Subject: In-row hoe for vineyard frames, with show stand

We supply tillage attachments to builders of vineyard and orchard machines, who fit them to their own frames. We need a hydraulic in-row hoe with a feeler: it weeds between the trunks and gets out of the way of each one. Every unit is to come on a free-standing show stand, so that a builder can display it first and mount it later. We expect to sell 150 a year.

It must clamp to an 80 x 80 mm square toolbar (8 mm wall on the tractor). The tractor gives 25 L/min of oil through G1/2 fittings, and 12 V. At up to 3 km/h the blade must clear each trunk, and its tip must withdraw at least 700 mm sideways. Working height must adjust over 200 mm. Allow for 2.5 kN of soil drag at mid-blade. On a buried stone the blade should give way before 6.5 kN there. Young vines bruise, so 15 N halfway along the feeler must be enough to trip it.

It lives in soil, dust and rain, so the electrics need IP65. We want a million strokes before any structural repair. If power fails or the driver presses stop, the blade must lose its drive, and nothing may restart by itself. A broken feeler signal must bring the blade out of the row.

The stand's base must fit within 1.1 m square; blade and feeler may overhang. Hoe and stand together may weigh 140 kg at most.

This is a mid-priced machine. You are a steel fabrication and machining shop: 150 a year won't pay for moulds or dies, and your fitters should manage with ordinary hand tools.

**Design reasoning**

**Getting 700 mm out of a short arm**

The withdrawal decides the layout. A parallel arm that keeps the blade square to the row would need to be at least 930 mm long to move it 700 mm in a 44 degree swing. That is too much behind a vineyard frame. A blade fixed to a single swinging arm is simpler, but with my pivot positions the same 44 degrees bring the tip back only about 570 mm.

So I use a 280 mm arm with a second pivot at its far end. A pair of guide links crosses the arm and turns the tool carrier. While the arm swings 44 degrees, the blade turns 61, and the tip withdraws about 775 mm. One cylinder drives everything, and its two cushioned ends are the stops.

**What the cylinder must push**

With the blade in the row, 2.5 kN straight back at mid-blade has an effective lever of 0.50 m at the arm pivot: 1.25 kNm. A 40 mm piston at 120 bar pushes 15.1 kN on a 162 mm lever and gives 2.45 kNm. The hard moment is the start of the return, when the folded blade pushes sideways into soil. The full 2.5 kN square to its edge then needs 2.5 x 0.723 = 1.81 kNm. The cylinder's lever has shrunk to 128 mm there, which leaves 1.94 kNm. A 32 mm bore would give only 1.24, so 40 it is.

A shock valve set to 135 bar sits on the piston's line, ahead of throttle and spool. The piston then holds 17.0 kN, and the blade yields at 17.0 x 0.162 / 0.50 = 5.5 kN.

The 22 mm rod leaves 877 mm2 for the folding stroke. At 25 L/min, 120 mm take 0.25 s.

**Feeling a trunk gently**

The feeler could move the valve spool through a linkage. But 90 N over 8 mm is 0.72 J, and within 5 degrees of feeler travel that asks for 8 Nm. The allowed 15 N at 485 mm gives 7.3. So a cam on the feeler shaft leaves an inductive sensor, and a solenoid does the work. The return spring pulls 124 N on a 36 mm lever, 4.5 Nm, and a disc spring adds about 1 Nm of friction to damp the rod's rebound. About 11 N at mid-length starts it moving. At the 5 degree trip point the spring has risen to 5.3 Nm, and 13 N square to the rod are needed.

The rod is 6 mm spring steel, swept back at its tip so that it slides off the trunk. Its head rides on the arm, so the feeler comes back to rest as the arm follows.

**The oil's safe states**

While the sensor sees the cam, the main coil is live and a check valve locks the blade in the row. A trunk or a cut sensor cable drops that coil, and the blade folds. A second, normally open valve dumps the supply except during a stroke or a short top-up in the row. After a stop or a loss of power both coils are dead: the dump valve passes the supply back at about 5 bar, and the controller drives nothing until the start button is pressed. But 5 bar on 877 mm2 would still be 440 N and could fold the blade. The check valve's spring therefore opens only at 10 bar: cold oil may double the dump valve's loss before any reaches the ram. The relief valve sits behind the check valve, so the spring costs the ram no pressure. The coils take 36 and 18 W, 4.5 A together, behind a 7 A fuse.

**Carrying the drag to the toolbar**

The drag acts 590 mm to one side of the hanger and, with the blade let right down, 730 mm below its beam. That makes 1.5 kNm sideways and 1.8 kNm upward. In a solid 60 x 40 bar these are 61 and 114 MPa. At the 6.5 kN allowed on a stone, 2.6 times as much, the sum would be 455 MPa, over the 440 of even S460 at this thickness. A 20 mm brace from the clamp to the drop post therefore shares the upward part, which leaves about 385 at the seams. S355 would yield at 345, so the hanger is S460. Its beam and both posts are sawn from 40 mm plate, and it is welded warm.

The hanger bolts to the frame by four M12. Their friction holds about 1 kNm at 80 Nm of tightening, less than the 1.5 that twists the joint. Two 12 mm dowels, 82 mm apart, take 18 kN each instead.

The main clamp is two 12 mm plates and four M14 bolts. The bolts pass the bar with 1 mm to spare on each side, so the clamp can slew only a degree or two on it if it slips.

**Pivots that live in soil**

The blade's lowest edge is 0.40 m below the middle of the barrels, so the drag tilts each pivot with 1.0 kNm. Two opposed 32007 taper roller bearings, with load centres 79 mm apart, see about 13 kN each from that, and 28 on a stone. Plain bushes would be cheaper, but their wear would show at the blade tip. A spacer faced to each barrel's measure sets the preload, so no fitter has to judge it. Double-lip seals point their main lips down, and spent grease leaves past the lower one.

The links and cylinder eyes swing through 50 degrees at most, so they run on greased bronze bushes and 20 mm steel pins.

**Shank and blade**

On a stone, 5.5 kN at 0.31 m twist the 60 x 20 shank with 1.7 kNm: 263 MPa in shear, equivalent to about 455. S355 would yield, so the shank is 42CrMo4, quenched and tempered. It slides in notches of both carrier plates, whose flanks take the drag, and a clamp plate holds it. At 6.5 kN a lower flank takes 6.5 x 433 / 70 = 40 kN. Beside the notch's relieved corner, 8.4 mm of the 10 mm plate bear that with 480 MPa. S355 would yield, so the carrier plates are S690. The shank moves 57 mm down and 180 up. A stop bolt catches it when the clamp is slackened.

The blade is 8 mm plate in the shank's steel at 50 HRC, swept 33 degrees. It is welded warm, hardened as one piece, and ground last. Two screws change it.

**Making 150 a year**

Without dies, the structure is flat laser-cut plate, sawn bar and tube, and turned bosses. Nothing is bent except the feeler rod and spring. Welding moves holes, so bearing seats and the pivot pins' holes are finished after it. The manifold is milled aluminium with reamed cartridge cavities, and the driver box is sintered nylon. Cylinder, valves, bearings, seals, sensor and hoses are bought.

The stand is 80 mm square tube, 3 mm thick in the base and 4 in post and bar. Plate or 8 mm tube would only spend the weight limit. Its bar runs along one edge, so the hoe hangs back over the base.

**Hoses, assembly, service**

Two 3/8 inch hoses arch from the manifold to ports near the cylinder's base, where they move least. The sensor cable is clipped to its bracket, with a loop for the arm's swing.

The hanger goes on the bar first, then the frame under it, the links and the cylinder. The arm slides over the front barrel and takes its spindle; the carrier follows into the arm's end. Shank, blade, feeler head and valves come last. Barrels, pins and feeler bosses have grease nipples.

Bearing cups and bushes would need a press. A draw bolt pulls them in instead: an M12 threaded rod with two nuts and turned discs, which passes through every bore. The tightest, the cylinder's eye bushes, take about 8 kN, or 0.2 x 12 x 8 = 19 Nm on the spanner.

**Check against the brief**

- Toolbar, G1/2, 25 L/min, 12 V: met. The clamp's M14 bolts stand 96 mm apart across the 80 mm bar, both oil fittings are G1/2, the supply's valves are rated for at least 40 L/min, and the coils are 12 V.
- Tip withdrawal 700 mm: met, about 775.
- Height adjustment 200 mm: met, 237.
- Drag 2.5 kN: met in the row, with 2.45 kNm against 1.25. At the start of the return only 7 per cent is in hand before flow losses, so this is to be tested.
- Yielding before 6.5 kN: to be tested. It starts at 5.5 at mid-blade, but the pressure rises above 135 bar as the valve passes oil. A stone that meets the shank or heel is not relieved. That keeps the carrier simple, but can tear the hanger: the shank needs a hinged holder in place of its notches, and a shear bolt that lets it swing back at a load to be worked out.
- Trip force 15 N: to be tested. It takes about 13 N square to the rod, but close to 15 if the push comes straight back.
- 3 km/h: to be tested. The feeler leads the edge by about 250 mm at mid-blade. After the 5 degree trip some 0.26 s remain for a 0.25 s stroke plus the valve's delay. That alone is too little, but the blade also moves backwards as it folds: at first 0.48 / 0.162 x 0.50 = 1.5 m/s at mid-blade, so a trunk coming at 0.83 doesn't catch it.
- A million strokes: missed under full drag, and where a stone meets the shank or heel. At 2.5 kN on every stroke the hanger's seams see 385 x 2.5 / 6.5 = 148 MPa, and in weld detail class 80 they last 2 x (80 / 148)^3 = 0.32 million. A million allows them 101 MPa, so beam and brace must grow. A stone at mid-blade takes them to about 326 MPa at 5.5 kN, and to 326 x 6.5 / 5.5 = 385 at the 6.5 allowed, under the 440 of S460.
- Loss of power, stop: missed with the blade held, otherwise to be tested with cold oil. The supply's 5 bar are 5 short of opening the check valve. But a blade that is stopped while it pushes against something keeps up to 12 x 877 = 10.5 kN at the ram, until the oil shut in behind that valve has leaked past the spool. A normally open bleed valve from there to the return must let it out at once. Broken signal, no restart by itself: provided for; to be tested, as is IP65.
- Base 1.1 m: met, 1.0 m.
- Mass 140 kg: estimated at 125 before the hanger grows, to be weighed.
- No moulds or dies: met. Ordinary hand tools: met, with the draw bolt in place of a press.
- Price: not costed; bought parts and shop hours have to be added up before release.

**Next**

The model that follows doesn't have the shank's hinged holder, the stronger hanger or the bleed valve yet. All three points hold up its release.

1. Design the hinged holder and size its shear bolt.
2. Resize the hanger's beam and brace for 101 MPa at the seams under full drag.
3. Add the bleed valve. Measure the dump valve's loss with cold oil, and how fast the ram's shut-in pressure falls after a stop.

design.py (build123d, millimetres) builds the pieces and their assembly, and ends with product, the parts list, where each made piece names the folder of its shop programs. Its other words: bodies: what moves as one, the first standing still; joins: how the copies of a body hold; joints: a tree, each at 0 in the pose drawn; holds_by: the pair that keeps a setting, or hand, or load; flexible: thin and springy; stops: copies that meet at the end of a range; loops: pins that close a linkage; springs: their two ends; cables: drawn only; order: each copy with the way it comes from, and how far; show: about six seconds of the product at work; yearly: how many are made in a year; spec: the ratings, loads, sizes and flows of such a product; drives: what moves each axis; tools: tool points with their payload. Part 1 of 4:

FILE: design.py
"""Feeler-tripped hydraulic in-row hoe on its show stand.

The tractor travels towards -y with the row on the left. A fixed frame hangs under the toolbar and holds the
cylinder. The cylinder swings an arm about the front barrel; a guide link that crosses the arm turns the tool
carrier in the arm's far end, so that the blade both withdraws and folds back.
"""
import math

from build123d import *


UP, DOWN = (0, 0, 1), (0, 0, -1)
ON_BASE = (Align.CENTER, Align.CENTER, Align.MIN)
HANGING = (Align.CENTER, Align.CENTER, Align.MAX)


def polar(length, angle):
    return Vector(length * math.cos(math.radians(angle)), length * math.sin(math.radians(angle)))


def heading_of(line):
    return math.degrees(math.atan2(line.Y, line.X))


def turned(point, angle):
    return Vector(point).rotate(Axis.Z, angle)


# ---------------------------------------------------------------- threads: diameter, pitch, tap drill
M3, M4, M5, M6, M8, M10, M12 = (3, 0.5, 2.5), (4, 0.7, 3.3), (5, 0.8, 4.2), (6, 1, 5), (8, 1.25, 6.8), (10, 1.5, 8.5), (12, 1.75, 10.2)
M12_SENSOR, M12_GLAND, M16_FINE, M20_FINE, M25_FINE = (12, 1, 11), (12, 1.5, 10.5), (16, 1.5, 14.5), (20, 1.5, 18.5), (25, 1.5, 23.5)
M8_FINE = (8, 1, 7)
G18, G38, G12, G34 = (9.73, 0.907, 8.8), (16.66, 1.337, 15.25), (20.96, 1.814, 19), (26.44, 1.814, 24.5)  # pipe threads, ISO 228
CLEAR = {4: 4.5, 6: 6.6, 10: 11, 12: 13.5, 14: 15.5}  # clearance holes
HEXAGON = {6: (10, 4, 5.2), 8: (13, 5.3, 6.8), 10: (16, 6.4, 8.4), 12: (18, 7.5, 10.8), 14: (21, 8.8, 12.8)}  # flats, head, nut
WASHER = {5: (5.3, 10, 1), 10: (10.5, 30, 2.5), 14: (15, 28, 2.5)}  # bore, outside, thickness
LOCK_WASHER = {10: (10.7, 21, 2.5), 12: (13, 25.4, 3.4)}  # wedge-locking pairs, DIN 25201
DRILL_POINT = 140
EDGE = 0.5  # chamfer of turned edges
LEAD_IN = 1
RUNNING = 0.04  # play of a pin in its bore
SPIGOT_PLAY = 0.3  # play of a spigot in a cut hole
VENT = 5  # lets the air out of a tube while it is welded shut

# ---------------------------------------------------------------- stand
TUBE, TUBE_WALL, TUBE_R = 80, 4, 6  # the toolbar: square tube 80 x 80 x 4, EN 10219
BASE = 1000
RAIL_WALL = 3
PAD, PAD_T = 50, 12
STAND_H = 835
BAR_REACH = 475
CAP_T = 3
RAIL_L = BASE - TUBE
POST_L = STAND_H - 1.5 * TUBE
BAR_L = BAR_REACH - CAP_T - TUBE / 2
BAR_VENT_AT = 20
BAR_TOP = PAD_T + STAND_H
BAR_BOTTOM = BAR_TOP - TUBE
BAR_Y = TUBE / 2

# ---------------------------------------------------------------- clamp and hanger
HANGER_X = 766
CLAMP_L, CLAMP_W, CLAMP_T, CLAMP_R = 150, 140, 12, 20
CLAMP_BOLTS, CLAMP_BOLT_L = (102, 96), 130  # 70 Nm on a tractor's 8 mm wall, 30 on the stand; the bolts flank the bar, so the clamp can't twist
HANGER_W, HANGER_D, HANGER_WALL, HANGER_R = 40, 80, 8, 10  # the tube of the frame's post; the hanger's two posts are solid
HANGER_POST_L = 70  # sawn from 40 mm plate to the tube's outer size
BEAM_W, BEAM_H, BEAM_L = 60, 40, 345  # sawn from 40 mm plate: it takes the drag's 1.5 kNm sideways, and shares the 1.8 kNm upward with the brace
BEAM_FLAT, BEAM_SLOPE = 260, 13  # its top falls away over the drop post
BEAM_Y = 20
BEAM_Z = BAR_TOP + CLAMP_T + HANGER_POST_L
HANGER_POST_Y = 62
DROP_Y = 320
BRACE_Y, BRACE_Z = HANGER_POST_Y + HANGER_D / 2, BAR_TOP + CLAMP_T  # the brace's origin is the back of the post's foot
BRACE_T, BRACE_R, BRACE_REACH, BRACE_LIP = 20, 25, DROP_Y - HANGER_D / 2 - BRACE_Y, BAR_Y + CLAMP_W / 2 - BRACE_Y + SPIGOT_PLAY
BRACE_GUSSET = [(0, 0), (0, HANGER_POST_L), (68, HANGER_POST_L), (40, -4)]
BRACE_STRUT = [(BRACE_REACH, -70), (BRACE_REACH, -147), (-16, -50)]  # runs down to the drop post, so that a stone can't bend the beam
FLANGE_L, FLANGE_W, FLANGE_T, FLANGE_R = 112, 92, 12, 15
FLANGE_BOLTS = (82, 58)
DOWEL_D, DOWEL_L, DOWEL_LEAD = 12.01, 40, 2.5  # 12 m6: two hardened dowels between the bolts carry the drag's twist
DOWEL_SEAT, DOWEL_HOLE = 11.98, 12.1  # the dowel reamers' drive fit in the pad, and their slip fit in the flange
DOWELS_AT = [(side * FLANGE_BOLTS[0] / 2, 0) for side in (-1, 1)]
FLANGE_WINDOW = (24, 60)
FRAME_PAD_T, FRAME_PAD_WINDOW = 20, (46, 60)
FRAME_PAD_TONGUE = [(-40, -46), (-40, 46), (-52, 46), (-91, -4), (-91, -46)]  # reaches over the frame's post, clear of the arm

# ---------------------------------------------------------------- linkage, in plan
A1 = Vector(567, 252)  # the arm's pivot
ARM_L, ARM_HEADING = 280, 80
A2 = A1 + polar(ARM_L, ARM_HEADING)  # the blade's pivot
TOOL_TURN = -20
CRANK = 165  # from the arm's pivot to the rod's pin
ROD_PIN = A1 + polar(CRANK, ARM_HEADING)
BASE_PIN_AT = Vector(385, 133)  # on the frame
LINK_ROOT_AT = Vector(79, 34)  # on the frame
LINK_END_AT = Vector(-58, -187)  # on the carrier
BASE_PIN, LINK_ROOT, LINK_END = A1 + BASE_PIN_AT, A1 + LINK_ROOT_AT, A2 + turned(LINK_END_AT, TOOL_TURN)

# ---------------------------------------------------------------- fixed frame
FRAME_Z, FRAME_T, FRAME_GAP = 576, 10, 60
FRAME_UPPER_Z = FRAME_Z + FRAME_T + FRAME_GAP
FRAME_TOP = FRAME_UPPER_Z + FRAME_T
FRAME_OUTLINE = [(20, -7), (223, -7), (425, 116), (412, 172), (135, 122), (-5, 43)]
FRAME_R = 25
FRAME_POST_AT = Vector(127, 51)  # the post stands across the frame and takes the barrel's twist
FRAME_WEB_L, FRAME_WEB_T, FRAME_WEB_HEADING, FRAME_WEB_AT = 155, 8, 31, Vector(305, 60)
DROP_Z = FRAME_TOP + FRAME_PAD_T + FLANGE_T
DROP_L = BEAM_Z - DROP_Z

# ---------------------------------------------------------------- the two barrels
BARREL_D, BARREL_L, BARREL_Z = 88, 104, 564
BEARING_ID, BEARING_OD, BEARING_W, CUP_W = 35, 62, 18, 14  # taper roller bearing 32007, ISO 355
RACE_R, RACE_ANGLE, ROLLER_D, ROLLER_L, ROLLERS = 25, 16, 5.5, 11, 20
SEAL_ID, SEAL_W, SEAL_SUNK = 45, 8, 0.5  # double-lip seal 45 x 62 x 8, DIN 3760 AS
SEAL_LEAD_D, SEAL_LEAD_L = 41.5, 3  # the sleeve's lead-in, DIN 3760: it enters the lower seal against the lip
CONE_SUNK = 9.5
SEAT_D, SEAT_DEPTH = BEARING_OD - 0.035, CONE_SUNK + BEARING_W  # N7, bored straight through so that both cups are in line
RING_GROOVE_D, RING_GROOVE_W, RING_T = 65, 2.15, 2  # DIN 472 62 x 2, behind each cup
SPACER_D, SPACER_BORE, SPACER_L = 40, 35.2, BARREL_L - 2 * SEAT_DEPTH  # clear of the cages; faced to the dry-built barrel's measure, which sets the preload
SPACER_COLLAR_D, SPACER_COLLAR_L = 60, 8  # keeps the spacer in line until the spindle is in
NIPPLE_Z, NIPPLE_HEADING = 60, 277

# ---------------------------------------------------------------- swing arm
ARM_T, ARM_WAIST, ARM_BLEND, ARM_PLAY = 10, 70, 40, 2
ARM_LOW_Z = BARREL_Z - ARM_PLAY - ARM_T
ARM_UPPER_Z = BARREL_Z + BARREL_L + ARM_PLAY
ARM_TOP = ARM_UPPER_Z + ARM_T
ARM_GAP = BARREL_L + 2 * ARM_PLAY
BOSS_D, BOSS_H, BOSS_SPIGOT, BOSS_EDGE = 60, 15, 53, 2
GRUB_L = 6
RAM_BOSS_D, RAM_BOSS_L = 36, (ARM_GAP - FRAME_GAP) / 2
RAM_BOSS_LOW_Z = ARM_LOW_Z + ARM_T
ARM_WEB_W, ARM_WEB_T = 40, 25  # flat bar: it keeps the arm from twisting under the blade
ARM_WEB_AT, ARM_WEB_HEADING = Vector(211, 1), -7  # between the sweeps of the rod and the carrier
NECK_D, JOURNAL_D = SEAL_ID - RUNNING, BEARING_ID - 0.01  # the journal is h6: it slides through the cones, and the nut clamps them
JOURNAL_LEAD_D, JOURNAL_LEAD_L = 30, 7
NECK_L = BOSS_H + ARM_T + ARM_PLAY + CONE_SUNK
HEAD_D, HEAD_H, HEAD_EDGE = 54, 7, 4
HEAD_FLATS = 46  # a spanner holds the spindle while its nut is drawn to 80 Nm
SLEEVE_FLANGE_T, SLEEVE_FLOOR, SLEEVE_BORE, SLEEVE_HOLE = 3, 9, 35.05, 25.5
ARM_SHIM = (SEAL_ID, 55, 1)  # DIN 988, picked at assembly: it fills what the welded arm leaves under the sleeve's flange
SLEEVE_L = NECK_L + ARM_SHIM[2]
JOURNAL_END = 151  # from the spindle's head
SPINDLE_GRIP = 2 * (BOSS_H + ARM_T) + ARM_GAP + ARM_SHIM[2] + SLEEVE_FLANGE_T
SPINDLE_NUT_D, SPINDLE_NUT_H, NUT_FACE_D, NUT_FACE_H = 38, 10.5, 34, 1.5  # self-locking bearing nut GUK M25 x 1.5
THREAD_RELIEF_D, THREAD_RELIEF_L, THREAD_LEAD = 22.6, 4, 1.5
SPINDLE_L = SPINDLE_GRIP + SPINDLE_NUT_H + 2 * M25_FINE[1] + THREAD_LEAD  # two full turns stand beyond the nut's locking ring
SOIL_CAP_WALL, SOIL_CAP_H, SOIL_CAP_BARB = 1.5, 17, 0.6
CENTRE_D = 5  # centre hole for the tailstock

# ---------------------------------------------------------------- cylinder, pins and guide link
BORE, RAM, STROKE, CLOSED = 40, 22, 120, 283
CYLINDER_D, CYLINDER_BASE, PISTON_L, GLAND_L = 50, 36, 30, 55
EYE_D, EYE_L = 32, FRAME_GAP - 1
EYE_BUSH_D, EYE_BUSH_L = 23, 25  # two wrapped bushes in each eye, ISO 3547, with the grease between them
PORTS_AT, PORT_D, PORT_OUT, PIPE_D, OIL_WAY = (44, 84), 26, 42, 10, 6
CYLINDER_Z = FRAME_Z + FRAME_T + FRAME_GAP / 2
CYLINDER_LINE = ROD_PIN - BASE_PIN
CYLINDER_HEADING = heading_of(CYLINDER_LINE)
RAM_OUT = CYLINDER_LINE.length - CLOSED
PIN, PIN_HEAD_D, PIN_HEAD_T, PIN_END = 20, 28, 3.5, 1.5
PIN_FLOAT = 0.8  # room for thick plate and a wide weldment before the circlip
PIN_PRESS = 0.04  # a seat under the head keeps each of the cylinder's pins from turning in its plate
CLIP_GROOVE_D, CLIP_GROOVE_W = 19, 1.3  # DIN 471 20 x 1.2
LINK_T, LINK_W, LINK_END_D, LINK_BOW = 8, 30, 42, 14
LINK_LINE = LINK_END - LINK_ROOT
LINK_L, LINK_HEADING = LINK_LINE.length, heading_of(LINK_LINE)
BUSH_D, BUSH_FLANGE_D, BUSH_FLANGE_T, BUSH_PRESS = 25, 32, 1, 0.05  # the press closes the bore, so it is reamed in the link
BASE_PIN_GRIP, ROD_PIN_GRIP = FRAME_TOP - FRAME_Z, ARM_TOP - ARM_LOW_Z
LINK_PIN_GRIP = LINK_T + BUSH_FLANGE_T + 0.5  # a shoulder pin, drawn down on its plate by a nut at 70 Nm
LINK_PIN_SEAT = 17  # reamed H7, as for a fitted bolt M16, DIN 609
LINK_PIN_SPIGOT = LINK_PIN_SEAT - 0.01  # h6: it carries the link's push and pull into the plate
LINK_PIN_RELIEF_D, LINK_PIN_RELIEF_L = 13.7, 2.5
LINK_NUT_FLATS, LINK_NUT_H = 24, 8  # ISO 4035
LINK_PIN_THREAD_L = LINK_NUT_H + PIN_END
LINK_PIN_L = LINK_PIN_GRIP + FRAME_T + LINK_PIN_THREAD_L
PIN_SOCKET, PIN_SOCKET_DEPTH, PIN_SOCKET_DRILL, PIN_SOCKET_DRILL_DEPTH = 10, 4.5, 10.2, 5
GREASE_TAP, GREASE_HOLE = 8, 3  # each pin has a nipple, a drilling along its axis and a cross hole to its bushes
GREASE_GROOVE_D, GREASE_GROOVE_W, GREASE_GROOVE_AT = 19, 2, 6.5  # round a link pin, from its head

# ---------------------------------------------------------------- tool carrier, shank and blade; y points backwards at work
SHANK_T, SHANK_W, SHANK_Z, SHANK_TOP, SHANK_R = 20, 60, 310, 735, 8
SHANK_X, SHANK_Y = -45, -95  # its right face and its middle
HOLDER_L, HOLDER_T = 104, 20
HOLDER_NOSE, HOLDER_LAND = 22, 15  # a gusset backs the upper carrier plate as far as its link pin; the lower link passes under it
HOLDER_BOLTS = (76, 33)  # 60 Nm
CARRIER_LEFT = SHANK_X - SHANK_T + 2  # short of the clamp
CARRIER_OUTLINE = [(-8, 0), (-15, -162), (-43, -214), (-80, -206), (-80, -166), (CARRIER_LEFT, -156), (CARRIER_LEFT, -30), (-40, 24)]
CARRIER_R = 16
NOTCH_PLAY, NOTCH_RELIEF = 0.4, 10  # the shank slides in a notch of each carrier plate, whose flanks take the drag
SHANK_STOP_Z, SHANK_STOP_L = 726, 20  # a bolt's head catches the shank when its clamp is slackened
SHANK_CLAMP_H, SHANK_CLAMP_T, SHANK_CLAMP_R = 90, 12, 10
FOOT_T, FOOT_Z, FOOT_R = 12, 272, 6
FOOT_OUTLINE = [(-34, 0), (94, 0), (94, 40), (30, 62), (30, 124), (-34, 124)]  # from the shank's middle
FOOT_SCREWS_Z = (330, 375)
SUNK_HEAD_D = 27  # ISO 10642 M12
EDGE_Z = 275
WING_W, WING_T, WING_SWEEP, WING_PITCH = 90, 8, 33, 13
WING_BEVEL, WING_LAND, BLADE_HRC = 30, 0.5, 50
LONG_WING_L, LONG_WING_Y, WING_NOSE = 755, -141, 12
HEEL_WING_L, HEEL_WING_Y = 190, -107
WING_R = 6
WING_SKEW = WING_W * math.tan(math.radians(WING_SWEEP)) * math.cos(math.radians(WING_PITCH))  # of the end that meets the foot
RIB_T, RIB_L, RIB_FRONT, RIB_BACK, RIB_TIP = 10, 360, 50, 86, 12  # under the long wing's root, inside the edge's clearance
RIB_SET_BACK = RIB_T * math.sin(math.radians(WING_PITCH)) * math.tan(math.radians(WING_SWEEP))  # so that its lower edge meets the foot
FIN_T, FIN_FIRST, FIN_PITCH, FINS, FIN_R = 8, 238, 170, 3, 8
FIN_OUTLINE = [(66, 0), (WING_W, 0), (116, 15), (107, 40), (91, 50), (66, 41)]
TIP_FIN_OUTLINE = [(24, 0), (76, 0), (82, 8), (108, 4), (92, 28), (67, 43), (2, 36), (5, 6)]
TAPE_L, TAPE_W, TAPE_T, TAPE_FROM, TAPES_AT = 162, 24, 0.3, 21, (478, 660)

# ---------------------------------------------------------------- feeler; its bracket's origin is the shaft
FEELER = A1 + Vector(-80, -30)
BRACKET_T, BRACKET_GAP = 8, 42
BRACKET_Z = ARM_TOP + BRACKET_T
BRACKET_UPPER_Z = BRACKET_Z + BRACKET_T + BRACKET_GAP
BRACKET_LEFT, BRACKET_RIGHT, BRACKET_FRONT, BRACKET_NOSE_R, BRACKET_R = -26, 48, -26, 24, 6
BACK_WALL_Y = 32
SIDE_WALL_POST, SIDE_WALL_SILL = 18, 12  # the rest of the wall is cut away beside the sensor
SEAT_L, SEAT_W, SEAT_AT, SEAT_BOLTS = 84, 40, 90, 50  # along the arm
SPRING_POST_W, SPRING_POST_H, SPRING_POST_X, SPRING_POST_Y = 24, 104, 4, 178
BRACKET_TAB = [(BRACKET_RIGHT, 66), (112, 68), (126, 166), (20, 192), (-12, 192), (BRACKET_LEFT, 60)]
BRACKET_EAR = [(BRACKET_LEFT, 52), (-58, 52), (-58, 22), (BRACKET_LEFT, 10)]  # covers the cam's tail
CABLE_CLIP_AT, CABLE_CLIP_HEADING, CABLE_CLIP_SCREW_L = Vector(50, 118), 35, 10  # holds the sensor's cable
FEELER_BOSS_D, FEELER_BOSS_H, FEELER_BOSS_SPIGOT, FEELER_NIPPLE_AT, FEELER_NIPPLE_HEADING = 45, 28, 32, 11, 262
FEELER_BUSH_D, FEELER_BUSH_T = 22, 3  # flanged bush 16 x 22, ISO 2795
SHAFT_D, SHAFT_Z, SHAFT_L = 16, 506, 306
SHAFT_FLAT, SHAFT_FLAT_L = 7, 16  # from the axis: a flat under each of the cam's and the hub's set bolts
CAM_D, CAM_H, CAM_Z, CAM_BOSS_D, CAM_BLEND = 46, 25, 703, 28, 5.5
CAM_BACK_D = 30  # the half that turns towards the sensor stays 11 from it
CAM_BOSS_H = BRACKET_UPPER_Z - FEELER_BUSH_T - CAM_Z - CAM_H
LUG_W, NOSE_REACH, CAM_BOLT_HEADING, CAM_BOLT_L = 12, 37, 247, 25
OVERTRAVEL = 50  # with the blade folded, the rod then stands just short of the shank
TAIL_REACH = (BACK_WALL_Y - LUG_W / 2) / math.sin(math.radians(OVERTRAVEL))  # the tail meets the back wall
SENSOR_X, SENSOR_Z, SENSOR_L, SENSOR_GAP = 31, 723, 50, 1.5  # M12 x 1, flush type; no steel within 7 of its head once the nose has left
REST_Z, REST_SCREW_L = 707, 45  # sets the gap, and so the trip angle of about 5 degrees
HUB_D, HUB_H, HUB_EDGE, HUB_R = 40, 25, 2, 4
HUB_Z = BRACKET_UPPER_Z + BRACKET_T + FEELER_BOSS_H + FEELER_BUSH_T
HUB_HOLES = [(M10, 215), (M8, -15)]  # two set bolts
# The hub is pressed down on a disc spring, whose 600 N on the bushes' flanges give 1 Nm of friction: that damps the rod's rebound
DAMPER_BORE, DAMPER_D, DAMPER_T, DAMPER_FREE, DAMPER_H = 16.3, 31.5, 0.8, 1.85, 1.3
DAMPER_SHIM = (SHAFT_D, 22, 1.2)  # DIN 988
HUB_RECESS_D, HUB_RECESS_DEPTH = 32, DAMPER_SHIM[2] + DAMPER_H
HUB_BOLT_L = 30
SPRING_Z = HUB_Z + HUB_H / 2
SPRING_CRANK, SPRING_EYE_Y, TENSIONER_L = 43, 160, 60
ANCHOR_HEADING, ANCHOR_T, ANCHOR_W, ANCHOR_NECK = 45, 6, 20, 5  # a lug welded to the hub
SPRING_EYE_D, SPRING_EYE_T = 14, 7  # eye bolt DIN 444 M6
SPRING_D, SPRING_WIRE, SPRING_COILS, SPRING_FREE = 20, 2.8, 27, 105
SPRING_FROM = FEELER + polar(SPRING_CRANK, ANCHOR_HEADING) + Vector(0, 0, SPRING_Z)
SPRING_TO = FEELER + Vector(SPRING_POST_X, SPRING_EYE_Y, SPRING_Z)
SPRING_L = (SPRING_TO - SPRING_FROM).length
COLLAR_D, COLLAR_H = 30, 38
CROSS_PIN_D, CROSS_PIN_L, CROSS_PIN_WALL, CROSS_PIN_HEADING = 5, 28, 1, 20  # through collar and shaft, ISO 8752
BLOCK_D, BLOCK_BACK, BLOCK_FRONT, ROD_BOLT_L, ROD_HOLE = 36, 19, 22, 25, 6.2
BLOCK_SEAT, BLOCK_SEAT_D = 15, 31  # a spot face takes the collar
ROD_D, ROD_Z, ROD_HEADING, ROD_RISE, ROD_ROLL = 6, 485, 141, 10, 30
ROD_TAIL, ROD_STRAIGHT, ROD_BEND_R, ROD_BEND, ROD_TIP = 95, 830, 700, 17, 40
COLLAR_Z = ROD_Z + BLOCK_SEAT
CROSS_PIN_Z = COLLAR_Z + 24
PENNANT_W, PENNANT_L, PENNANT_T = 24, 55, 0.4

# ---------------------------------------------------------------- the sensor cable's clip
P_CLIP_D = 5  # diameter of the cable, pipe or hose that it holds
P_CLIP_W = 12  # width of the steel band
P_CLIP_T = 0.8  # thickness of the band
P_CLIP_LINER = 1.5  # thickness of the rubber under the band
P_CLIP_BEND = 1.5  # inner radius of the upper leg's bend
P_CLIP_HOLE = 5.3  # screw hole
P_CLIP_HX = 11.5  # from the bundle's axis to the screw
P_CLIP_END = 17.5  # from the bundle's axis to the legs' end
P_CLIP_RUN = 3.62  # straight rubber on the lower leg
P_CLIP_ARC = 272  # how far the rubber goes round the loop
P_CLIP_WIDE = 14.4  # width over the rubber
CABLE_CLIP_SCREW_AT = CABLE_CLIP_AT + polar(P_CLIP_HX, CABLE_CLIP_HEADING - 90)
CABLE_CLIP_LEGS, CABLE_CLIP_AXIS = 2 * P_CLIP_T + 0.2, P_CLIP_T + P_CLIP_LINER + P_CLIP_D / 2

# ---------------------------------------------------------------- valve bracket
VALVE_CLAMP_X, VALVE_CLAMP_L, VALVE_CLAMP_W, VALVE_CLAMP_T, VALVE_CLAMP_R = 625, 126, 120, 6, 10
VALVE_CLAMP_BOLTS, VALVE_CLAMP_BOLT_L = (96, 92), 110  # 12 Nm
RISER, RISER_L, RISER_X = 60, 55, 613
SHELF_T, SHELF_R = 6, 6
SHELF_Z = BAR_TOP + VALVE_CLAMP_T + RISER_L
SHELF_OUTLINE = [(-78, -58), (82, -58), (82, 50), (126, 125), (126, 220), (14, 220), (14, 66), (-78, 66)]

# ---------------------------------------------------------------- manifold and valves; their origin is the middle of the valve face
VALVE_AT = Vector(570, 32, SHELF_Z + SHELF_T)
MANIFOLD_L, MANIFOLD_FRONT, MANIFOLD_BACK, MANIFOLD_H, MANIFOLD_EDGE = 125, -52, 58, 70, 1
FACE_BOLTS = (54, 46)  # valve face ISO 4401-05
FACE_P, FACE_WORK, FACE_T, FACE_PORT = (0, 16.7), [(-10.3, 1.6), (10.3, 1.6)], [(-23.8, -9.5), (23.8, -9.5)], 9
FACE_PORTS = [FACE_P, *FACE_WORK, *FACE_T]
FACE_RING, FACE_RECESS_DEPTH = (12, 2), 1.6  # an O-ring round each port, squeezed by a fifth
FACE_RECESS_D = FACE_RING[0] + 2 * FACE_RING[1]
SUPPLY_Z, WORK_Z, GALLERY, WORK_GALLERY = 22, 50, 10, 11
PLUG_X, SPARE_X, SPARE_D, WORK_X = 35, 38.5, 8, 15
SUPPLY_Y, RELIEF_X, DUMP_X = 10, 0, 35
CHECK_X, CHECK_L, CHECK_WAY = 28, 15, 8  # the check valve is screwed into the supply gallery through its port
# The cartridges' two-way cavity, M20 x 1.5: pressure at the nose, return at the side, an O-ring in the mouth and one in the reamed bore
CAVITY_MOUTH_D, CAVITY_MOUTH_DEPTH, CAVITY_TAP, CAVITY_SIDE, CAVITY_CORE_DEPTH = 20.8, 2.6, 13, 20, 25
CAVITY_D, CAVITY_DEPTH, CAVITY_DRILL, CAVITY_DRILL_DEPTH, CAVITY_LEAD_ANGLE, CAVITY_MOUTH_LEAD = 17, 35, 16.7, 36, 30, 0.5
CARTRIDGE_FLATS, CARTRIDGE_HEX_H = 24, 10
DUMP_TUBE_D, DUMP_COIL_D, DUMP_COIL_L, DUMP_LEAD_OUT, DUMP_NUT_H = 13, 36, 42, 24, 6
TAPER_PLUG_L, TAPER_PLUG_KEY, TAPER_PLUG_TAP, TAPER_PLUG_SUNK = 8, 5, 11, 0.5  # DIN 906, with sealant, in the return's drillings
MANIFOLD_SCREWS, MANIFOLD_SCREW_L = [(-12, -43), (12, -43), (-53, 49), (53, -10)], 70
COUNTERBORE_D, COUNTERBORE_DEPTH = 11, 6
SANDWICH_L, SANDWICH_H, SANDWICH_WING_L, SANDWICH_WING_W = 88, 35, 154, 44
VALVE_L, VALVE_W, VALVE_H, VALVE_SCREW_SEAT, VALVE_SCREW_L = 96, 70, 72, 45, 90
RATING_L, RATING_W, RATING_T, RIVET_D, RIVET_H, RIVET_PITCH = 46, 28, 0.6, 4, 1, 39
SPOOL_D, SPOOL_Z, SPOOL_STROKE, SPOOL_LAND = 18, 41, 8, 7
COIL_D, COIL_L, COIL_NUT_D, COIL_NUT_L = 63, 77, 40, 22
POLE_D, POLE_THREAD_L, END_CAP_DEPTH, THROTTLE_DEPTH, PLUG_SCREW_SUNK = 31, 14, 8, 12, 2.4
COIL_PLUG, COIL_PLUG_H, COIL_PLUG_X, COIL_SOCKET_Z, COIL_GLAND_L = 30, 18, -65, 37, 24  # EN 175301-803 form A
ADAPTER_HEX_H, ADAPTER_STUD, HOSE_END_L, HOSE_D = 10, 16, 58, 19

# ---------------------------------------------------------------- coil driver in its box
BOX_AT = Vector(70, 175)  # from the valve face
BOX_W, BOX_D, BOX_H, BOX_WALL, BOX_R = 106, 84, 31, 3, 6
BOX_SCREWS, BOX_SCREW_L, BOX_POST_D, BOX_STOP_D = (94, 72), 40, 11, 7.5
GASKET_T, GASKET_SQUEEZED, LID_T = 3, 2, 3  # closed-cell foam under a steel lid
ENTRY_PITCH, ENTRY_Z, ENTRY_PLAY, GLAND_H = 20.5, 15, 0.4, 22
BOARD_W, BOARD_D, BOARD_T, BOARD_R, BOARD_Y, BOARD_Z = 78, 46, 1.6, 2, -14, 10
BOARD_HOLES = [(-34, -18), (34, -18), (-ENTRY_PITCH, 17), (ENTRY_PITCH, 17)]
BOARD_HOLE, BOARD_BOSS_D, BOARD_PILOT, BOARD_PILOT_DEPTH = 3.2, 7, 2.3, 8.5
BOARD_PLUGS_X = [k * ENTRY_PITCH for k in (-1.5, -0.5, 0.5, 1.5)]  # sensor, supply, dump valve, main valve: each faces its entry
INLET_PINS = [polar(2.5, angle) for angle in (0, 270, 180)]  # plus, earth, start


# ================================================================ shared features
def corners(sketch, points):
    """The sketch's vertices at these points."""
    return [v for v in sketch.vertices() if any(math.dist((v.X, v.Y), p) < 0.01 for p in points)]


def box_tube(w, h, wall, r, length, start=0, end=0):
    """Hollow section along x from 0, w wide in y; start and end are mitres."""
    with BuildPart() as tube:
        with BuildSketch(Plane.YZ.offset(-w)):
            RectangleRounded(w, h, r)
            RectangleRounded(w - 2 * wall, h - 2 * wall, r - wall, mode=Mode.SUBTRACT)
        extrude(amount=length + 2 * w)
        split(bisect_by=Plane(origin=(0, 0, 0), z_dir=polar(1, -start)))
        split(bisect_by=Plane(origin=(length, 0, 0), z_dir=polar(-1, -end)))
    return tube.part


def drilling(at, along, d, depth):
    """The room that a drill leaves, with its point."""
    point = d / 2 / math.tan(math.radians(DRILL_POINT / 2))
    with BuildPart(mode=Mode.PRIVATE) as hole:
        with Locations(Plane(origin=at, z_dir=along)):
            Cylinder(d / 2, depth, align=ON_BASE)
            with Locations((0, 0, depth)):
                Cone(d / 2, 0, point, align=ON_BASE)
    return hole.part


def tapping(at, along, thread, depth):
    """The room of a thread, at its major diameter."""
    with BuildPart(mode=Mode.PRIVATE) as hole:
        with Locations(Plane(origin=at, z_dir=along)):
            Cylinder(thread[0] / 2, depth, align=ON_BASE)
    return hole.part


def reaming(at, along, d, depth):
    """The room of a reamed hole, with a lead-in at its mouth."""
    with BuildPart(mode=Mode.PRIVATE) as hole:
        with Locations(Plane(origin=at, z_dir=along)):
            Cylinder(d / 2, depth, align=ON_BASE)
            Cone(d / 2 + EDGE, d / 2, EDGE, align=ON_BASE)
    return hole.part


def lathe_part(profile):
    """A piece of revolution about z from its half section (radius, z)."""
    with BuildPart(mode=Mode.PRIVATE) as part:
        with BuildSketch(Plane.XZ):
            Polygon(*profile, align=None)
        revolve(axis=Axis.Z)
    return part.part


def hexagon(flats, z, height):
    """A hexagon with its corners turned off at both faces."""
    corner, drop = flats / math.sqrt(3), 0.05 * flats
    with BuildPart(mode=Mode.PRIVATE) as part:
        with BuildSketch(Plane.XY.offset(z)):
            RegularPolygon(flats / 2, 6, major_radius=False)
        extrude(amount=height)
        add(lathe_part([(0, z), (0.49 * flats, z), (corner + 0.1, z + drop), (corner + 0.1, z + height - drop), (0.49 * flats, z + height), (0, z + height)]),
            mode=Mode.INTERSECT)
    return part.part


# ================================================================ stand
def make_base_rail():
    with BuildPart() as rail:
        add(box_tube(TUBE, TUBE, RAIL_WALL, TUBE_R, RAIL_L, 45, -45))
        add(drilling((RAIL_L / 2, 0, -TUBE / 2), (0, 0, 1), VENT, 2 * RAIL_WALL), mode=Mode.SUBTRACT)
    return rail.part


def make_stand_post():
    return box_tube(TUBE, TUBE, TUBE_WALL, TUBE_R, POST_L, end=-45)


def make_toolbar():
    with BuildPart() as bar:
        add(box_tube(TUBE, TUBE, TUBE_WALL, TUBE_R, BAR_L, end=-45))
        add(drilling((BAR_VENT_AT, TUBE / 2, 0), (0, -1, 0), VENT, 2 * TUBE_WALL), mode=Mode.SUBTRACT)
    return bar.part


def make_toolbar_cap():
    with BuildPart() as cap:
        with BuildSketch():
            RectangleRounded(TUBE, TUBE, TUBE_R)
        extrude(amount=CAP_T)
    return cap.part


def make_stand_pad():
    with BuildPart() as pad:
        with BuildSketch():
            RectangleRounded(PAD, PAD, TUBE_R)
        extrude(amount=PAD_T)
    return pad.part


# ================================================================ clamp and hanger
def make_clamp_plate():
    with BuildPart() as plate:
        with BuildSketch():
            RectangleRounded(CLAMP_L, CLAMP_W, CLAMP_R)
        extrude(amount=CLAMP_T)
        with GridLocations(*CLAMP_BOLTS, 2, 2):
            Hole(CLEAR[14] / 2)
    return plate.part


def make_hanger_post():
    with BuildPart() as post:
        Box(HANGER_POST_L, HANGER_W, HANGER_D, align=(Align.MIN, Align.CENTER, Align.CENTER))
    return post.part


def make_hanger_beam():
    with BuildPart() as beam:
        Box(BEAM_L, BEAM_W, BEAM_H, align=(Align.MIN, Align.CENTER, Align.CENTER))
        split(bisect_by=Plane(origin=(BEAM_FLAT, 0, BEAM_H / 2), z_dir=Vector(DOWN).rotate(Axis.Y, BEAM_SLOPE)))
    return beam.part


def make_drop_post():
    with BuildPart() as post:
        Box(DROP_L, HANGER_W, HANGER_D, align=(Align.MIN, Align.CENTER, Align.CENTER))
    return post.part


def make_hanger_brace():
    """Its notch takes the back edge of the upper clamp plate."""
    under = -CLAMP_T - SPIGOT_PLAY
    with BuildPart() as brace:
        with BuildSketch() as outline:
            Polygon((BRACE_LIP, 0), (BRACE_LIP, under), (BRACE_STRUT[-1][0], under), *reversed(BRACE_GUSSET + BRACE_STRUT), align=None)
            fillet(corners(outline, [BRACE_GUSSET[-1], BRACE_STRUT[-1]]), BRACE_R)
        extrude(amount=BRACE_T)
    return brace.part


def flange(thickness, window, hole, dowel_hole, tongue=None):
    with BuildPart() as plate:
        with BuildSketch() as outline:
            RectangleRounded(FLANGE_L, FLANGE_W, FLANGE_R)
            if tongue:
                Polygon(*tongue, align=None)
                fillet(corners(outline, tongue[2:]), FLANGE_R)
            RectangleRounded(*window, 10, mode=Mode.SUBTRACT)
        extrude(amount=thickness)
        with GridLocations(*FLANGE_BOLTS, 2, 2):
            Hole(hole / 2)
        with Locations(*DOWELS_AT):
            Hole(dowel_hole / 2)
    return plate.part


def make_hanger_flange():
    return flange(FLANGE_T, FLANGE_WINDOW, CLEAR[12], DOWEL_HOLE)


# ================================================================ fixed frame
def make_frame_pad():
    return flange(FRAME_PAD_T, FRAME_PAD_WINDOW, M12[0], DOWEL_SEAT, FRAME_PAD_TONGUE)


def make_frame_plate():
    with BuildPart() as plate:
        with BuildSketch() as outline:
            Polygon(*FRAME_OUTLINE, align=None)
            fillet(corners(outline, FRAME_OUTLINE[1:5]), FRAME_R)
            Circle(BARREL_D / 2, mode=Mode.SUBTRACT)
        extrude(amount=FRAME_T)
        add(reaming((BASE_PIN_AT.X, BASE_PIN_AT.Y, FRAME_T), DOWN, PIN, FRAME_T), mode=Mode.SUBTRACT)
        with Locations(LINK_ROOT_AT):
            Hole(LINK_PIN_SEAT / 2)
    return plate.part


def make_frame_post():
    with BuildPart() as post:
        add(box_tube(HANGER_W, HANGER_D, HANGER_WALL, HANGER_R, FRAME_GAP))
        add(drilling((FRAME_GAP / 2, 0, HANGER_D / 2), DOWN, VENT, 2 * HANGER_WALL), mode=Mode.SUBTRACT)
    return post.part


def make_frame_web():
    with BuildPart() as web:
        Box(FRAME_WEB_L, FRAME_GAP, FRAME_WEB_T, align=ON_BASE)
    return web.part


def make_barrel():
    outer, seat, groove, back = BARREL_D / 2, SEAT_D / 2, RING_GROOVE_D / 2, SEAT_DEPTH + RING_T
    lower = [(seat, back), (groove, back), (groove, back - RING_GROOVE_W), (seat, back - RING_GROOVE_W), (seat, LEAD_IN), (seat + LEAD_IN / 2, 0),
             (outer - LEAD_IN, 0), (outer, LEAD_IN)]
    with BuildPart() as barrel:
        add(lathe_part(lower + [(r, BARREL_L - z) for r, z in reversed(lower)]))
        add(tapping((outer, 0, NIPPLE_Z), (-1, 0, 0), M6, outer - seat + 1), mode=Mode.SUBTRACT)
    return barrel.part


# ================================================================ swing arm
def arm_plate(upper):
    with BuildPart() as plate:
        with BuildSketch() as outline:
            Rectangle(ARM_L, ARM_WAIST, align=(Align.MIN, Align.CENTER))
            with Locations((0, 0), (ARM_L, 0)):
                Circle(BARREL_D / 2)
            fillet([v for v in outline.vertices() if math.isclose(abs(v.Y), ARM_WAIST / 2)], ARM_BLEND)
        extrude(amount=ARM_T)
        Hole((BOSS_SPIGOT + SPIGOT_PLAY) / 2)
        with Locations((ARM_L, 0)):
            Hole((SEAL_ID if upper else BOSS_SPIGOT + SPIGOT_PLAY) / 2)
        add(reaming((CRANK, 0, ARM_T), DOWN, PIN, ARM_T), mode=Mode.SUBTRACT)
        if upper:
            with Locations((SEAT_AT, 0)), GridLocations(SEAT_BOLTS, 0, 2, 1):
                Hole(M10[0] / 2)
    return plate.part


def make_lower_arm_plate():
    return arm_plate(upper=False)


def make_upper_arm_plate():
    return arm_plate(upper=True)


def make_arm_web():
    with BuildPart() as web:
        Box(ARM_GAP, ARM_WEB_W, ARM_WEB_T, align=(Align.MIN, Align.CENTER, Align.CENTER))
    return web.part


def boss_profile(bore, d, height, edge, spigot, spigot_l):
    """A weld-in boss: its shoulder lies on z = 0, its spigot points down."""
    r, outer, pilot = bore / 2, d / 2, spigot / 2
    return [(r, height - EDGE), (r, EDGE - spigot_l), (r + EDGE, -spigot_l), (pilot - EDGE, -spigot_l), (pilot, EDGE - spigot_l),
            (pilot, 0), (outer, 0), (outer, height - edge), (outer - edge, height), (r + EDGE, height)]


def make_arm_boss():
    with BuildPart() as boss:
        add(lathe_part(boss_profile(SEAL_ID, BOSS_D, BOSS_H, BOSS_EDGE, BOSS_SPIGOT, ARM_T)))
        add(tapping((BOSS_D / 2, 0, BOSS_H / 2), (-1, 0, 0), M6, BOSS_D / 4), mode=Mode.SUBTRACT)
    return boss.part


def ring(bore, d, length, edge=EDGE):
    """A turned ring on z = 0 with all four edges broken."""
    r, outer = bore / 2, d / 2
    return lathe_part([(r, EDGE), (r + EDGE, 0), (outer - edge, 0), (outer, edge), (outer, length - edge), (outer - edge, length),
                       (r + EDGE, length), (r, length - EDGE)])


def make_ram_boss():
    return ring(PIN, RAM_BOSS_D, RAM_BOSS_L)


def make_bearing_spacer():
    with BuildPart() as spacer:
        add(ring(SPACER_BORE, SPACER_D, SPACER_L))
        with Locations((0, 0, (SPACER_L - SPACER_COLLAR_L) / 2)):
            add(ring(SPACER_BORE, SPACER_COLLAR_D, SPACER_COLLAR_L, LEAD_IN))
    return spacer.part


def spindle(shorter):
    """Its head bears on z = 0."""
    head, neck, journal, thread, relief = HEAD_D / 2, NECK_D / 2, JOURNAL_D / 2, M25_FINE[0] / 2, THREAD_RELIEF_D / 2
    neck_end, journal_end, end = (shorter - length for length in (NECK_L, JOURNAL_END, SPINDLE_L))
    with BuildPart() as part:
        add(lathe_part([
            (0, HEAD_H), (head - HEAD_EDGE, HEAD_H), (head, HEAD_H - HEAD_EDGE), (head, 0), (neck, 0),
            (neck, neck_end + LEAD_IN), (neck - LEAD_IN / 2, neck_end), (journal, neck_end),
            (journal, journal_end + JOURNAL_LEAD_L), (JOURNAL_LEAD_D / 2, journal_end), (relief, journal_end),
            (relief, journal_end - THREAD_RELIEF_L), (thread, journal_end - THREAD_RELIEF_L),
            (thread, end + THREAD_LEAD), (thread - THREAD_LEAD, end), *centre_hole(end)]))
        Box(2 * HEAD_D, HEAD_FLATS, 3 * SPINDLE_L, mode=Mode.INTERSECT)
    return part.part


def make_arm_spindle():
    return spindle(shorter=0)


def make_blade_spindle():
    return spindle(shorter=BOSS_H)  # its head lies on the arm's plate


def make_spindle_sleeve():
    flange_r, neck, bore, hole = HEAD_D / 2, NECK_D / 2, SLEEVE_BORE / 2, SLEEVE_HOLE / 2
    floor = SLEEVE_FLOOR - SLEEVE_FLANGE_T
    return lathe_part([
        (hole, -SLEEVE_FLANGE_T), (flange_r - EDGE, -SLEEVE_FLANGE_T), (flange_r, EDGE - SLEEVE_FLANGE_T), (flange_r, 0), (neck, 0),
        (neck, SLEEVE_L - SEAL_LEAD_L), (SEAL_LEAD_D / 2, SLEEVE_L), (bore + EDGE, SLEEVE_L), (bore, SLEEVE_L - EDGE), (bore, floor), (hole, floor)])


# ================================================================ pins and guide link
def pin_length(grip):
    return grip + PIN_FLOAT + CLIP_GROOVE_W + PIN_END


def pin_profile(grip, seat_l):
    """Its head bears on z = 0."""
    head, seat, r, groove = PIN_HEAD_D / 2, (PIN + PIN_PRESS) / 2, (PIN - RUNNING) / 2, CLIP_GROOVE_D / 2
    at, end = -grip - PIN_FLOAT, -pin_length(grip)
    return [(0, PIN_HEAD_T), (head - LEAD_IN, PIN_HEAD_T), (head, PIN_HEAD_T - LEAD_IN), (head, 0), (seat, 0), (seat, -seat_l), (r, -seat_l),
            (r, at), (groove, at), (groove, at - CLIP_GROOVE_W), (r, at - CLIP_GROOVE_W), (r, end + EDGE), (r - EDGE, end)]


def centre_hole(z):
    """Closes a half section at the end that ran on the tailstock."""
    return [(CENTRE_D / 2, z), (0, z + CENTRE_D / 2 * math.sqrt(3))]


def grease_way(end, along, outlet):
    """The room of a nipple's thread in a pin's end, of the drilling behind it, and of the cross hole at z = outlet."""
    with BuildPart(mode=Mode.PRIVATE) as room:
        add(drilling((0, 0, end), along, M8_FINE[2], abs(outlet - end)))
        add(tapping((0, 0, end), along, M8_FINE, GREASE_TAP))
        add(drilling((PIN, 0, outlet), (-1, 0, 0), GREASE_HOLE, PIN - GREASE_HOLE / 2))
    return room.part


def cylinder_pin(grip, seat_l):
    with BuildPart() as pin:
        add(lathe_part(pin_profile(grip, seat_l) + centre_hole(-pin_length(grip))))
        add(grease_way(PIN_HEAD_T, DOWN, -grip / 2), mode=Mode.SUBTRACT)
    return pin.part


def make_base_pin():
    return cylinder_pin(BASE_PIN_GRIP, FRAME_T)


def make_rod_pin():
    return cylinder_pin(ROD_PIN_GRIP, ARM_T)


def make_link_pin():
    """Its head holds the link down on z = 0; its shoulder bears on the plate, and its spigot fits the plate's hole."""
    head, r, groove, relief, thread = PIN_HEAD_D / 2, (PIN - RUNNING) / 2, GREASE_GROOVE_D / 2, LINK_PIN_RELIEF_D / 2, M16_FINE[0] / 2
    above, below = (side * GREASE_GROOVE_W / 2 - GREASE_GROOVE_AT for side in (1, -1))
    shoulder, start, end = -LINK_PIN_GRIP, LINK_PIN_THREAD_L - LINK_PIN_L, -LINK_PIN_L
    spigot, spigot_end = LINK_PIN_SPIGOT / 2, start + LINK_PIN_RELIEF_L
    with BuildPart() as pin:
        add(lathe_part([(0, PIN_HEAD_T), (head - LEAD_IN, PIN_HEAD_T), (head, PIN_HEAD_T - LEAD_IN), (head, 0), (r, 0),
                        (r, above), (groove, above), (groove, below), (r, below), (r, shoulder), (spigot, shoulder),
                        (spigot, spigot_end + EDGE), (thread, spigot_end), (relief, spigot_end), (relief, start),
                        (thread, start), (thread, end + LEAD_IN), (thread - LEAD_IN, end), (0, end)]))
        add(grease_way(end, UP, -GREASE_GROOVE_AT), mode=Mode.SUBTRACT)
        add(drilling((0, 0, PIN_HEAD_T), DOWN, PIN_SOCKET_DRILL, PIN_SOCKET_DRILL_DEPTH), mode=Mode.SUBTRACT)
        with BuildSketch(Plane.XY.offset(PIN_HEAD_T)):
            RegularPolygon(PIN_SOCKET / 2, 6, major_radius=False)
        extrude(amount=-PIN_SOCKET_DEPTH, mode=Mode.SUBTRACT)
    return pin.part


def make_guide_link():
    with BuildPart() as link:
        with BuildSketch() as outline:
            with BuildLine():  # bowed round the front barrel
                ThreePointArc((0, LINK_W / 2), (LINK_L / 2, LINK_W / 2 - LINK_BOW), (LINK_L, LINK_W / 2))
                Line((LINK_L, LINK_W / 2), (LINK_L, -LINK_W / 2))
                ThreePointArc((LINK_L, -LINK_W / 2), (LINK_L / 2, -LINK_W / 2 - LINK_BOW), (0, -LINK_W / 2))
                Line((0, -LINK_W / 2), (0, LINK_W / 2))
            make_face()
            with Locations((0, 0), (LINK_L, 0)):
                Circle(LINK_END_D / 2)
            fillet([v for v in outline.vertices() if abs(v.Y) > 1], LINK_W / 2)
        extrude(amount=LINK_T)
        for x in (0, LINK_L):
            add(reaming((x, 0, 0), UP, BUSH_D, LINK_T), mode=Mode.SUBTRACT)
    return link.part


def make_link_bush():
    r, outer, flange_r = PIN / 2, (BUSH_D + BUSH_PRESS) / 2, BUSH_FLANGE_D / 2
    return lathe_part([(r, -BUSH_FLANGE_T), (flange_r, -BUSH_FLANGE_T), (flange_r, 0), (outer, 0), (outer, LINK_T - EDGE),
                       (outer - EDGE, LINK_T), (r + EDGE, LINK_T), (r, LINK_T - EDGE)])


# ================================================================ tool carrier, shank and blade
def make_carrier_plate():
    with BuildPart() as plate:
        with BuildSketch() as outline:
            Polygon(*CARRIER_OUTLINE, align=None)
            fillet(corners(outline, CARRIER_OUTLINE[1:5]), CARRIER_R)
            fillet(corners(outline, CARRIER_OUTLINE[5:7]), FRAME_T)
            Circle(BARREL_D / 2, mode=Mode.SUBTRACT)
            with Locations((SHANK_X + NOTCH_PLAY, SHANK_Y)):
                Rectangle(SHANK_T, SHANK_W + 2 * NOTCH_PLAY, align=(Align.MAX, Align.CENTER), mode=Mode.SUBTRACT)
                with Locations((-NOTCH_RELIEF / 2, 0)), GridLocations(0, SHANK_W + 2 * NOTCH_PLAY, 1, 2):
                    Circle(NOTCH_RELIEF / 2, mode=Mode.SUBTRACT)
        extrude(amount=FRAME_T)
        with Locations(LINK_END_AT):
            Hole(LINK_PIN_SEAT / 2)
    return plate.part


def make_shank_holder():
    end, top = HOLDER_L / 2, FRAME_GAP / 2
    nose = -end - HOLDER_NOSE
    with BuildPart() as holder:
        with BuildSketch():
            Polygon((end, -top), (end, top), (nose, top), (nose, top - HOLDER_LAND), (-end, HOLDER_LAND - top), (-end, -top), align=None)
        extrude(amount=HOLDER_T)
        with GridLocations(*HOLDER_BOLTS, 2, 2):
            Hole(M12[0] / 2)
    return holder.part


def make_shank_clamp():
    with BuildPart() as clamp:
        with BuildSketch():
            RectangleRounded(HOLDER_L + SHANK_CLAMP_R, SHANK_CLAMP_H, SHANK_CLAMP_R)
        extrude(amount=SHANK_CLAMP_T)
        with GridLocations(*HOLDER_BOLTS, 2, 2):
            Hole(CLEAR[12] / 2)
    return clamp.part

def make_shank():
    with BuildPart() as shank:
        with BuildSketch():
            RectangleRounded(SHANK_W, SHANK_TOP - SHANK_Z, SHANK_R, align=(Align.CENTER, Align.MIN))
        extrude(amount=SHANK_T)
        with Locations(*[(0, z - SHANK_Z) for z in FOOT_SCREWS_Z]):
            Hole(M12[0] / 2)
        with Locations((0, SHANK_STOP_Z - SHANK_Z)):
            Hole(M8[0] / 2)
    return shank.part


def make_blade_foot():
    with BuildPart() as foot:
        with BuildSketch() as outline:
            Polygon(*FOOT_OUTLINE, align=None)
            fillet(outline.vertices(), FOOT_R)
        extrude(amount=FOOT_T)
        with Locations(*[(0, z - FOOT_Z, FOOT_T) for z in FOOT_SCREWS_Z]):
            CounterSinkHole(CLEAR[12] / 2, SUNK_HEAD_D / 2, counter_sink_angle=90)
    return foot.part


def wing(outline_points, rounded):
    """A flat bar with its cutting edge along x, bevelled from above."""
    reach = 2 * LONG_WING_L
    with BuildPart() as bar:
        with BuildSketch() as outline:
            Polygon(*outline_points, align=None)
            fillet(corners(outline, rounded), WING_R)
        extrude(amount=WING_T)
        with BuildSketch(Plane.YZ.offset(-reach / 2 - WING_W)):
            Polygon((0, WING_LAND), (WING_T / math.tan(math.radians(WING_BEVEL)), WING_LAND + WING_T), (0, WING_LAND + WING_T), align=None)
        extrude(amount=reach, mode=Mode.SUBTRACT)
    return bar.part


def make_long_wing():
    nose = (-WING_SKEW * WING_NOSE / WING_W, WING_NOSE)
    back = (-LONG_WING_L, WING_W)
    return wing([(-2 * WING_NOSE, 0), nose, (-WING_SKEW, WING_W), back, (-LONG_WING_L, 0)], [back])


def make_heel_wing():
    back = (HEEL_WING_L, WING_W)
    return wing([(0, 0), (HEEL_WING_L, 0), back, (WING_SKEW, WING_W)], [back])


def make_wing_rib():
    """A tapered strip that more than doubles the thickness of the long wing's root; it has the wing's origin."""
    root = [(-WING_SKEW * y / WING_W, y) for y in (RIB_FRONT, RIB_BACK)]
    tip = [(-RIB_L, RIB_BACK), (-RIB_L, RIB_BACK - RIB_TIP)]
    with BuildPart() as rib:
        with BuildSketch() as outline:
            Polygon(*root, *tip, align=None)
            fillet(corners(outline, tip), RIB_TIP / 3)
        extrude(amount=RIB_T)
    return rib.part


def fin(outline_points):
    with BuildPart() as plate:
        with BuildSketch() as outline:
            Polygon(*outline_points, align=None)
            fillet(corners(outline, outline_points[2:]), FIN_R / 2)
        extrude(amount=FIN_T)
    return plate.part


def make_fin():
    return fin(FIN_OUTLINE)


def make_tip_fin():
    return fin(TIP_FIN_OUTLINE)


# ================================================================ feeler
SEAT_HOLES = [A1 - FEELER + polar(SEAT_AT + side * SEAT_BOLTS / 2, ARM_HEADING) for side in (-1, 1)]
BRACKET_NOSE = [(BRACKET_LEFT, BRACKET_FRONT), (BRACKET_RIGHT, BRACKET_FRONT)]


def make_feeler_base_plate():
    with BuildPart() as plate:
        with BuildSketch() as outline:
            Polygon(*BRACKET_NOSE, *BRACKET_TAB, align=None)
            fillet(corners(outline, BRACKET_NOSE[:1]), BRACKET_NOSE_R)
            fillet(corners(outline, BRACKET_TAB), BRACKET_R)
        extrude(amount=BRACKET_T)
        Hole((FEELER_BOSS_SPIGOT + SPIGOT_PLAY) / 2)
        with Locations(*SEAT_HOLES):
            Hole(CLEAR[10] / 2)
        with Locations(CABLE_CLIP_SCREW_AT):
            Hole(M5[0] / 2)
    return plate.part


def make_feeler_top_plate():
    right, left = SPRING_POST_X + SPRING_POST_W / 2, SPRING_POST_X - SPRING_POST_W / 2
    shoulder = [(BRACKET_RIGHT, BACK_WALL_Y + 2 * BRACKET_T), (right, SPRING_POST_Y / 2)]
    with BuildPart() as plate:
        with BuildSketch() as outline:
            Polygon(*BRACKET_NOSE, *shoulder, (right, SPRING_POST_Y), (left, SPRING_POST_Y), *BRACKET_EAR, align=None)
            fillet(corners(outline, BRACKET_NOSE[:1]), BRACKET_NOSE_R)
            fillet(corners(outline, shoulder + BRACKET_EAR), BRACKET_R)
        extrude(amount=BRACKET_T)
        Hole((FEELER_BOSS_SPIGOT + SPIGOT_PLAY) / 2)
    return plate.part


def make_feeler_side_wall():
    length, notch = BACK_WALL_Y - BRACKET_FRONT, (SIDE_WALL_POST, SIDE_WALL_SILL)
    with BuildPart() as wall:
        with BuildSketch() as outline:
            Rectangle(length, BRACKET_GAP, align=Align.MIN)
            with Locations(notch):
                Rectangle(length, BRACKET_GAP, align=Align.MIN, mode=Mode.SUBTRACT)
            fillet(corners(outline, [notch]), BRACKET_R)
        extrude(amount=BRACKET_T)
    return wall.part


SENSOR_HOLE_AT, REST_HOLE_AT = [(SENSOR_X - BRACKET_LEFT, z - BRACKET_Z - BRACKET_T) for z in (SENSOR_Z, REST_Z)]


def make_feeler_back_wall():
    with BuildPart() as wall:
        Box(BRACKET_RIGHT - BRACKET_LEFT, BRACKET_GAP, BRACKET_T, align=Align.MIN)
        with Locations(SENSOR_HOLE_AT):
            Hole(M12_SENSOR[0] / 2)
        with Locations(REST_HOLE_AT):
            Hole(M6[0] / 2)
    return wall.part


TENSIONER_AT = (0, SPRING_Z - BRACKET_Z - BRACKET_T)


def make_spring_post():
    with BuildPart() as post:
        with BuildSketch() as outline:
            Rectangle(SPRING_POST_W, SPRING_POST_H, align=(Align.CENTER, Align.MIN))
            fillet(outline.vertices().group_by(Axis.Y)[-1], BRACKET_R)
        extrude(amount=BRACKET_T)
        with Locations(TENSIONER_AT):
            Hole(CLEAR[6] / 2)
    return post.part


def make_feeler_seat():
    with BuildPart() as seat:
        with BuildSketch():
            RectangleRounded(SEAT_L, SEAT_W - BRACKET_T, BRACKET_R)
        extrude(amount=BRACKET_T)
        with GridLocations(SEAT_BOLTS, 0, 2, 1):
            Hole(CLEAR[10] / 2)
    return seat.part


def make_feeler_boss():
    with BuildPart() as boss:
        add(lathe_part(boss_profile(FEELER_BUSH_D, FEELER_BOSS_D, FEELER_BOSS_H, BOSS_EDGE, FEELER_BOSS_SPIGOT, BRACKET_T)))
        add(tapping((FEELER_BOSS_D / 2, 0, FEELER_NIPPLE_AT), (-1, 0, 0), M6, FEELER_BOSS_D / 3), mode=Mode.SUBTRACT)
    return boss.part


SHAFT_FLATS = [(CAM_BOLT_HEADING, CAM_Z + CAM_H / 2 - SHAFT_Z), (HUB_HOLES[0][1], SPRING_Z - SHAFT_Z)]


def cross_pin_hole(z):
    return drilling(polar(COLLAR_D, CROSS_PIN_HEADING) + Vector(0, 0, z), polar(-1, CROSS_PIN_HEADING), CROSS_PIN_D, 2 * COLLAR_D)


def make_feeler_shaft():
    with BuildPart() as shaft:
        Cylinder((SHAFT_D - RUNNING) / 2, SHAFT_L, align=ON_BASE)
        chamfer(shaft.edges().filter_by(GeomType.CIRCLE), LEAD_IN)
        with Locations(*[radial((0, 0), heading, SHAFT_FLAT, z) for heading, z in SHAFT_FLATS]):
            Box(SHAFT_D, SHAFT_FLAT_L, SHAFT_D, align=ON_BASE, mode=Mode.SUBTRACT)
        add(cross_pin_hole(CROSS_PIN_Z - SHAFT_Z), mode=Mode.SUBTRACT)
    return shaft.part


def make_feeler_cam():
    with BuildPart() as cam:
        with BuildSketch() as outline:
            Circle(CAM_D / 2)
            split(bisect_by=Plane.XZ)
            Circle(CAM_BACK_D / 2)
            Rectangle(NOSE_REACH, LUG_W, align=(Align.MIN, Align.CENTER))  # the nose faces sensor and rest screw
            SlotCenterPoint((-TAIL_REACH / 2, 0), (-TAIL_REACH, 0), LUG_W)
            fillet([v for v in outline.vertices() if math.hypot(v.X, v.Y) < CAM_D / 2 + 1 and math.isclose(abs(v.Y), LUG_W / 2)], CAM_BLEND)
        extrude(amount=CAM_H)
        with Locations((0, 0, CAM_H)):
            Cylinder(CAM_BOSS_D / 2, CAM_BOSS_H, align=ON_BASE)
        Hole(SHAFT_D / 2)
        add(tapping(polar(CAM_D / 2, CAM_BOLT_HEADING) + Vector(0, 0, CAM_H / 2), polar(-1, CAM_BOLT_HEADING), M8, CAM_D / 2), mode=Mode.SUBTRACT)
    return cam.part
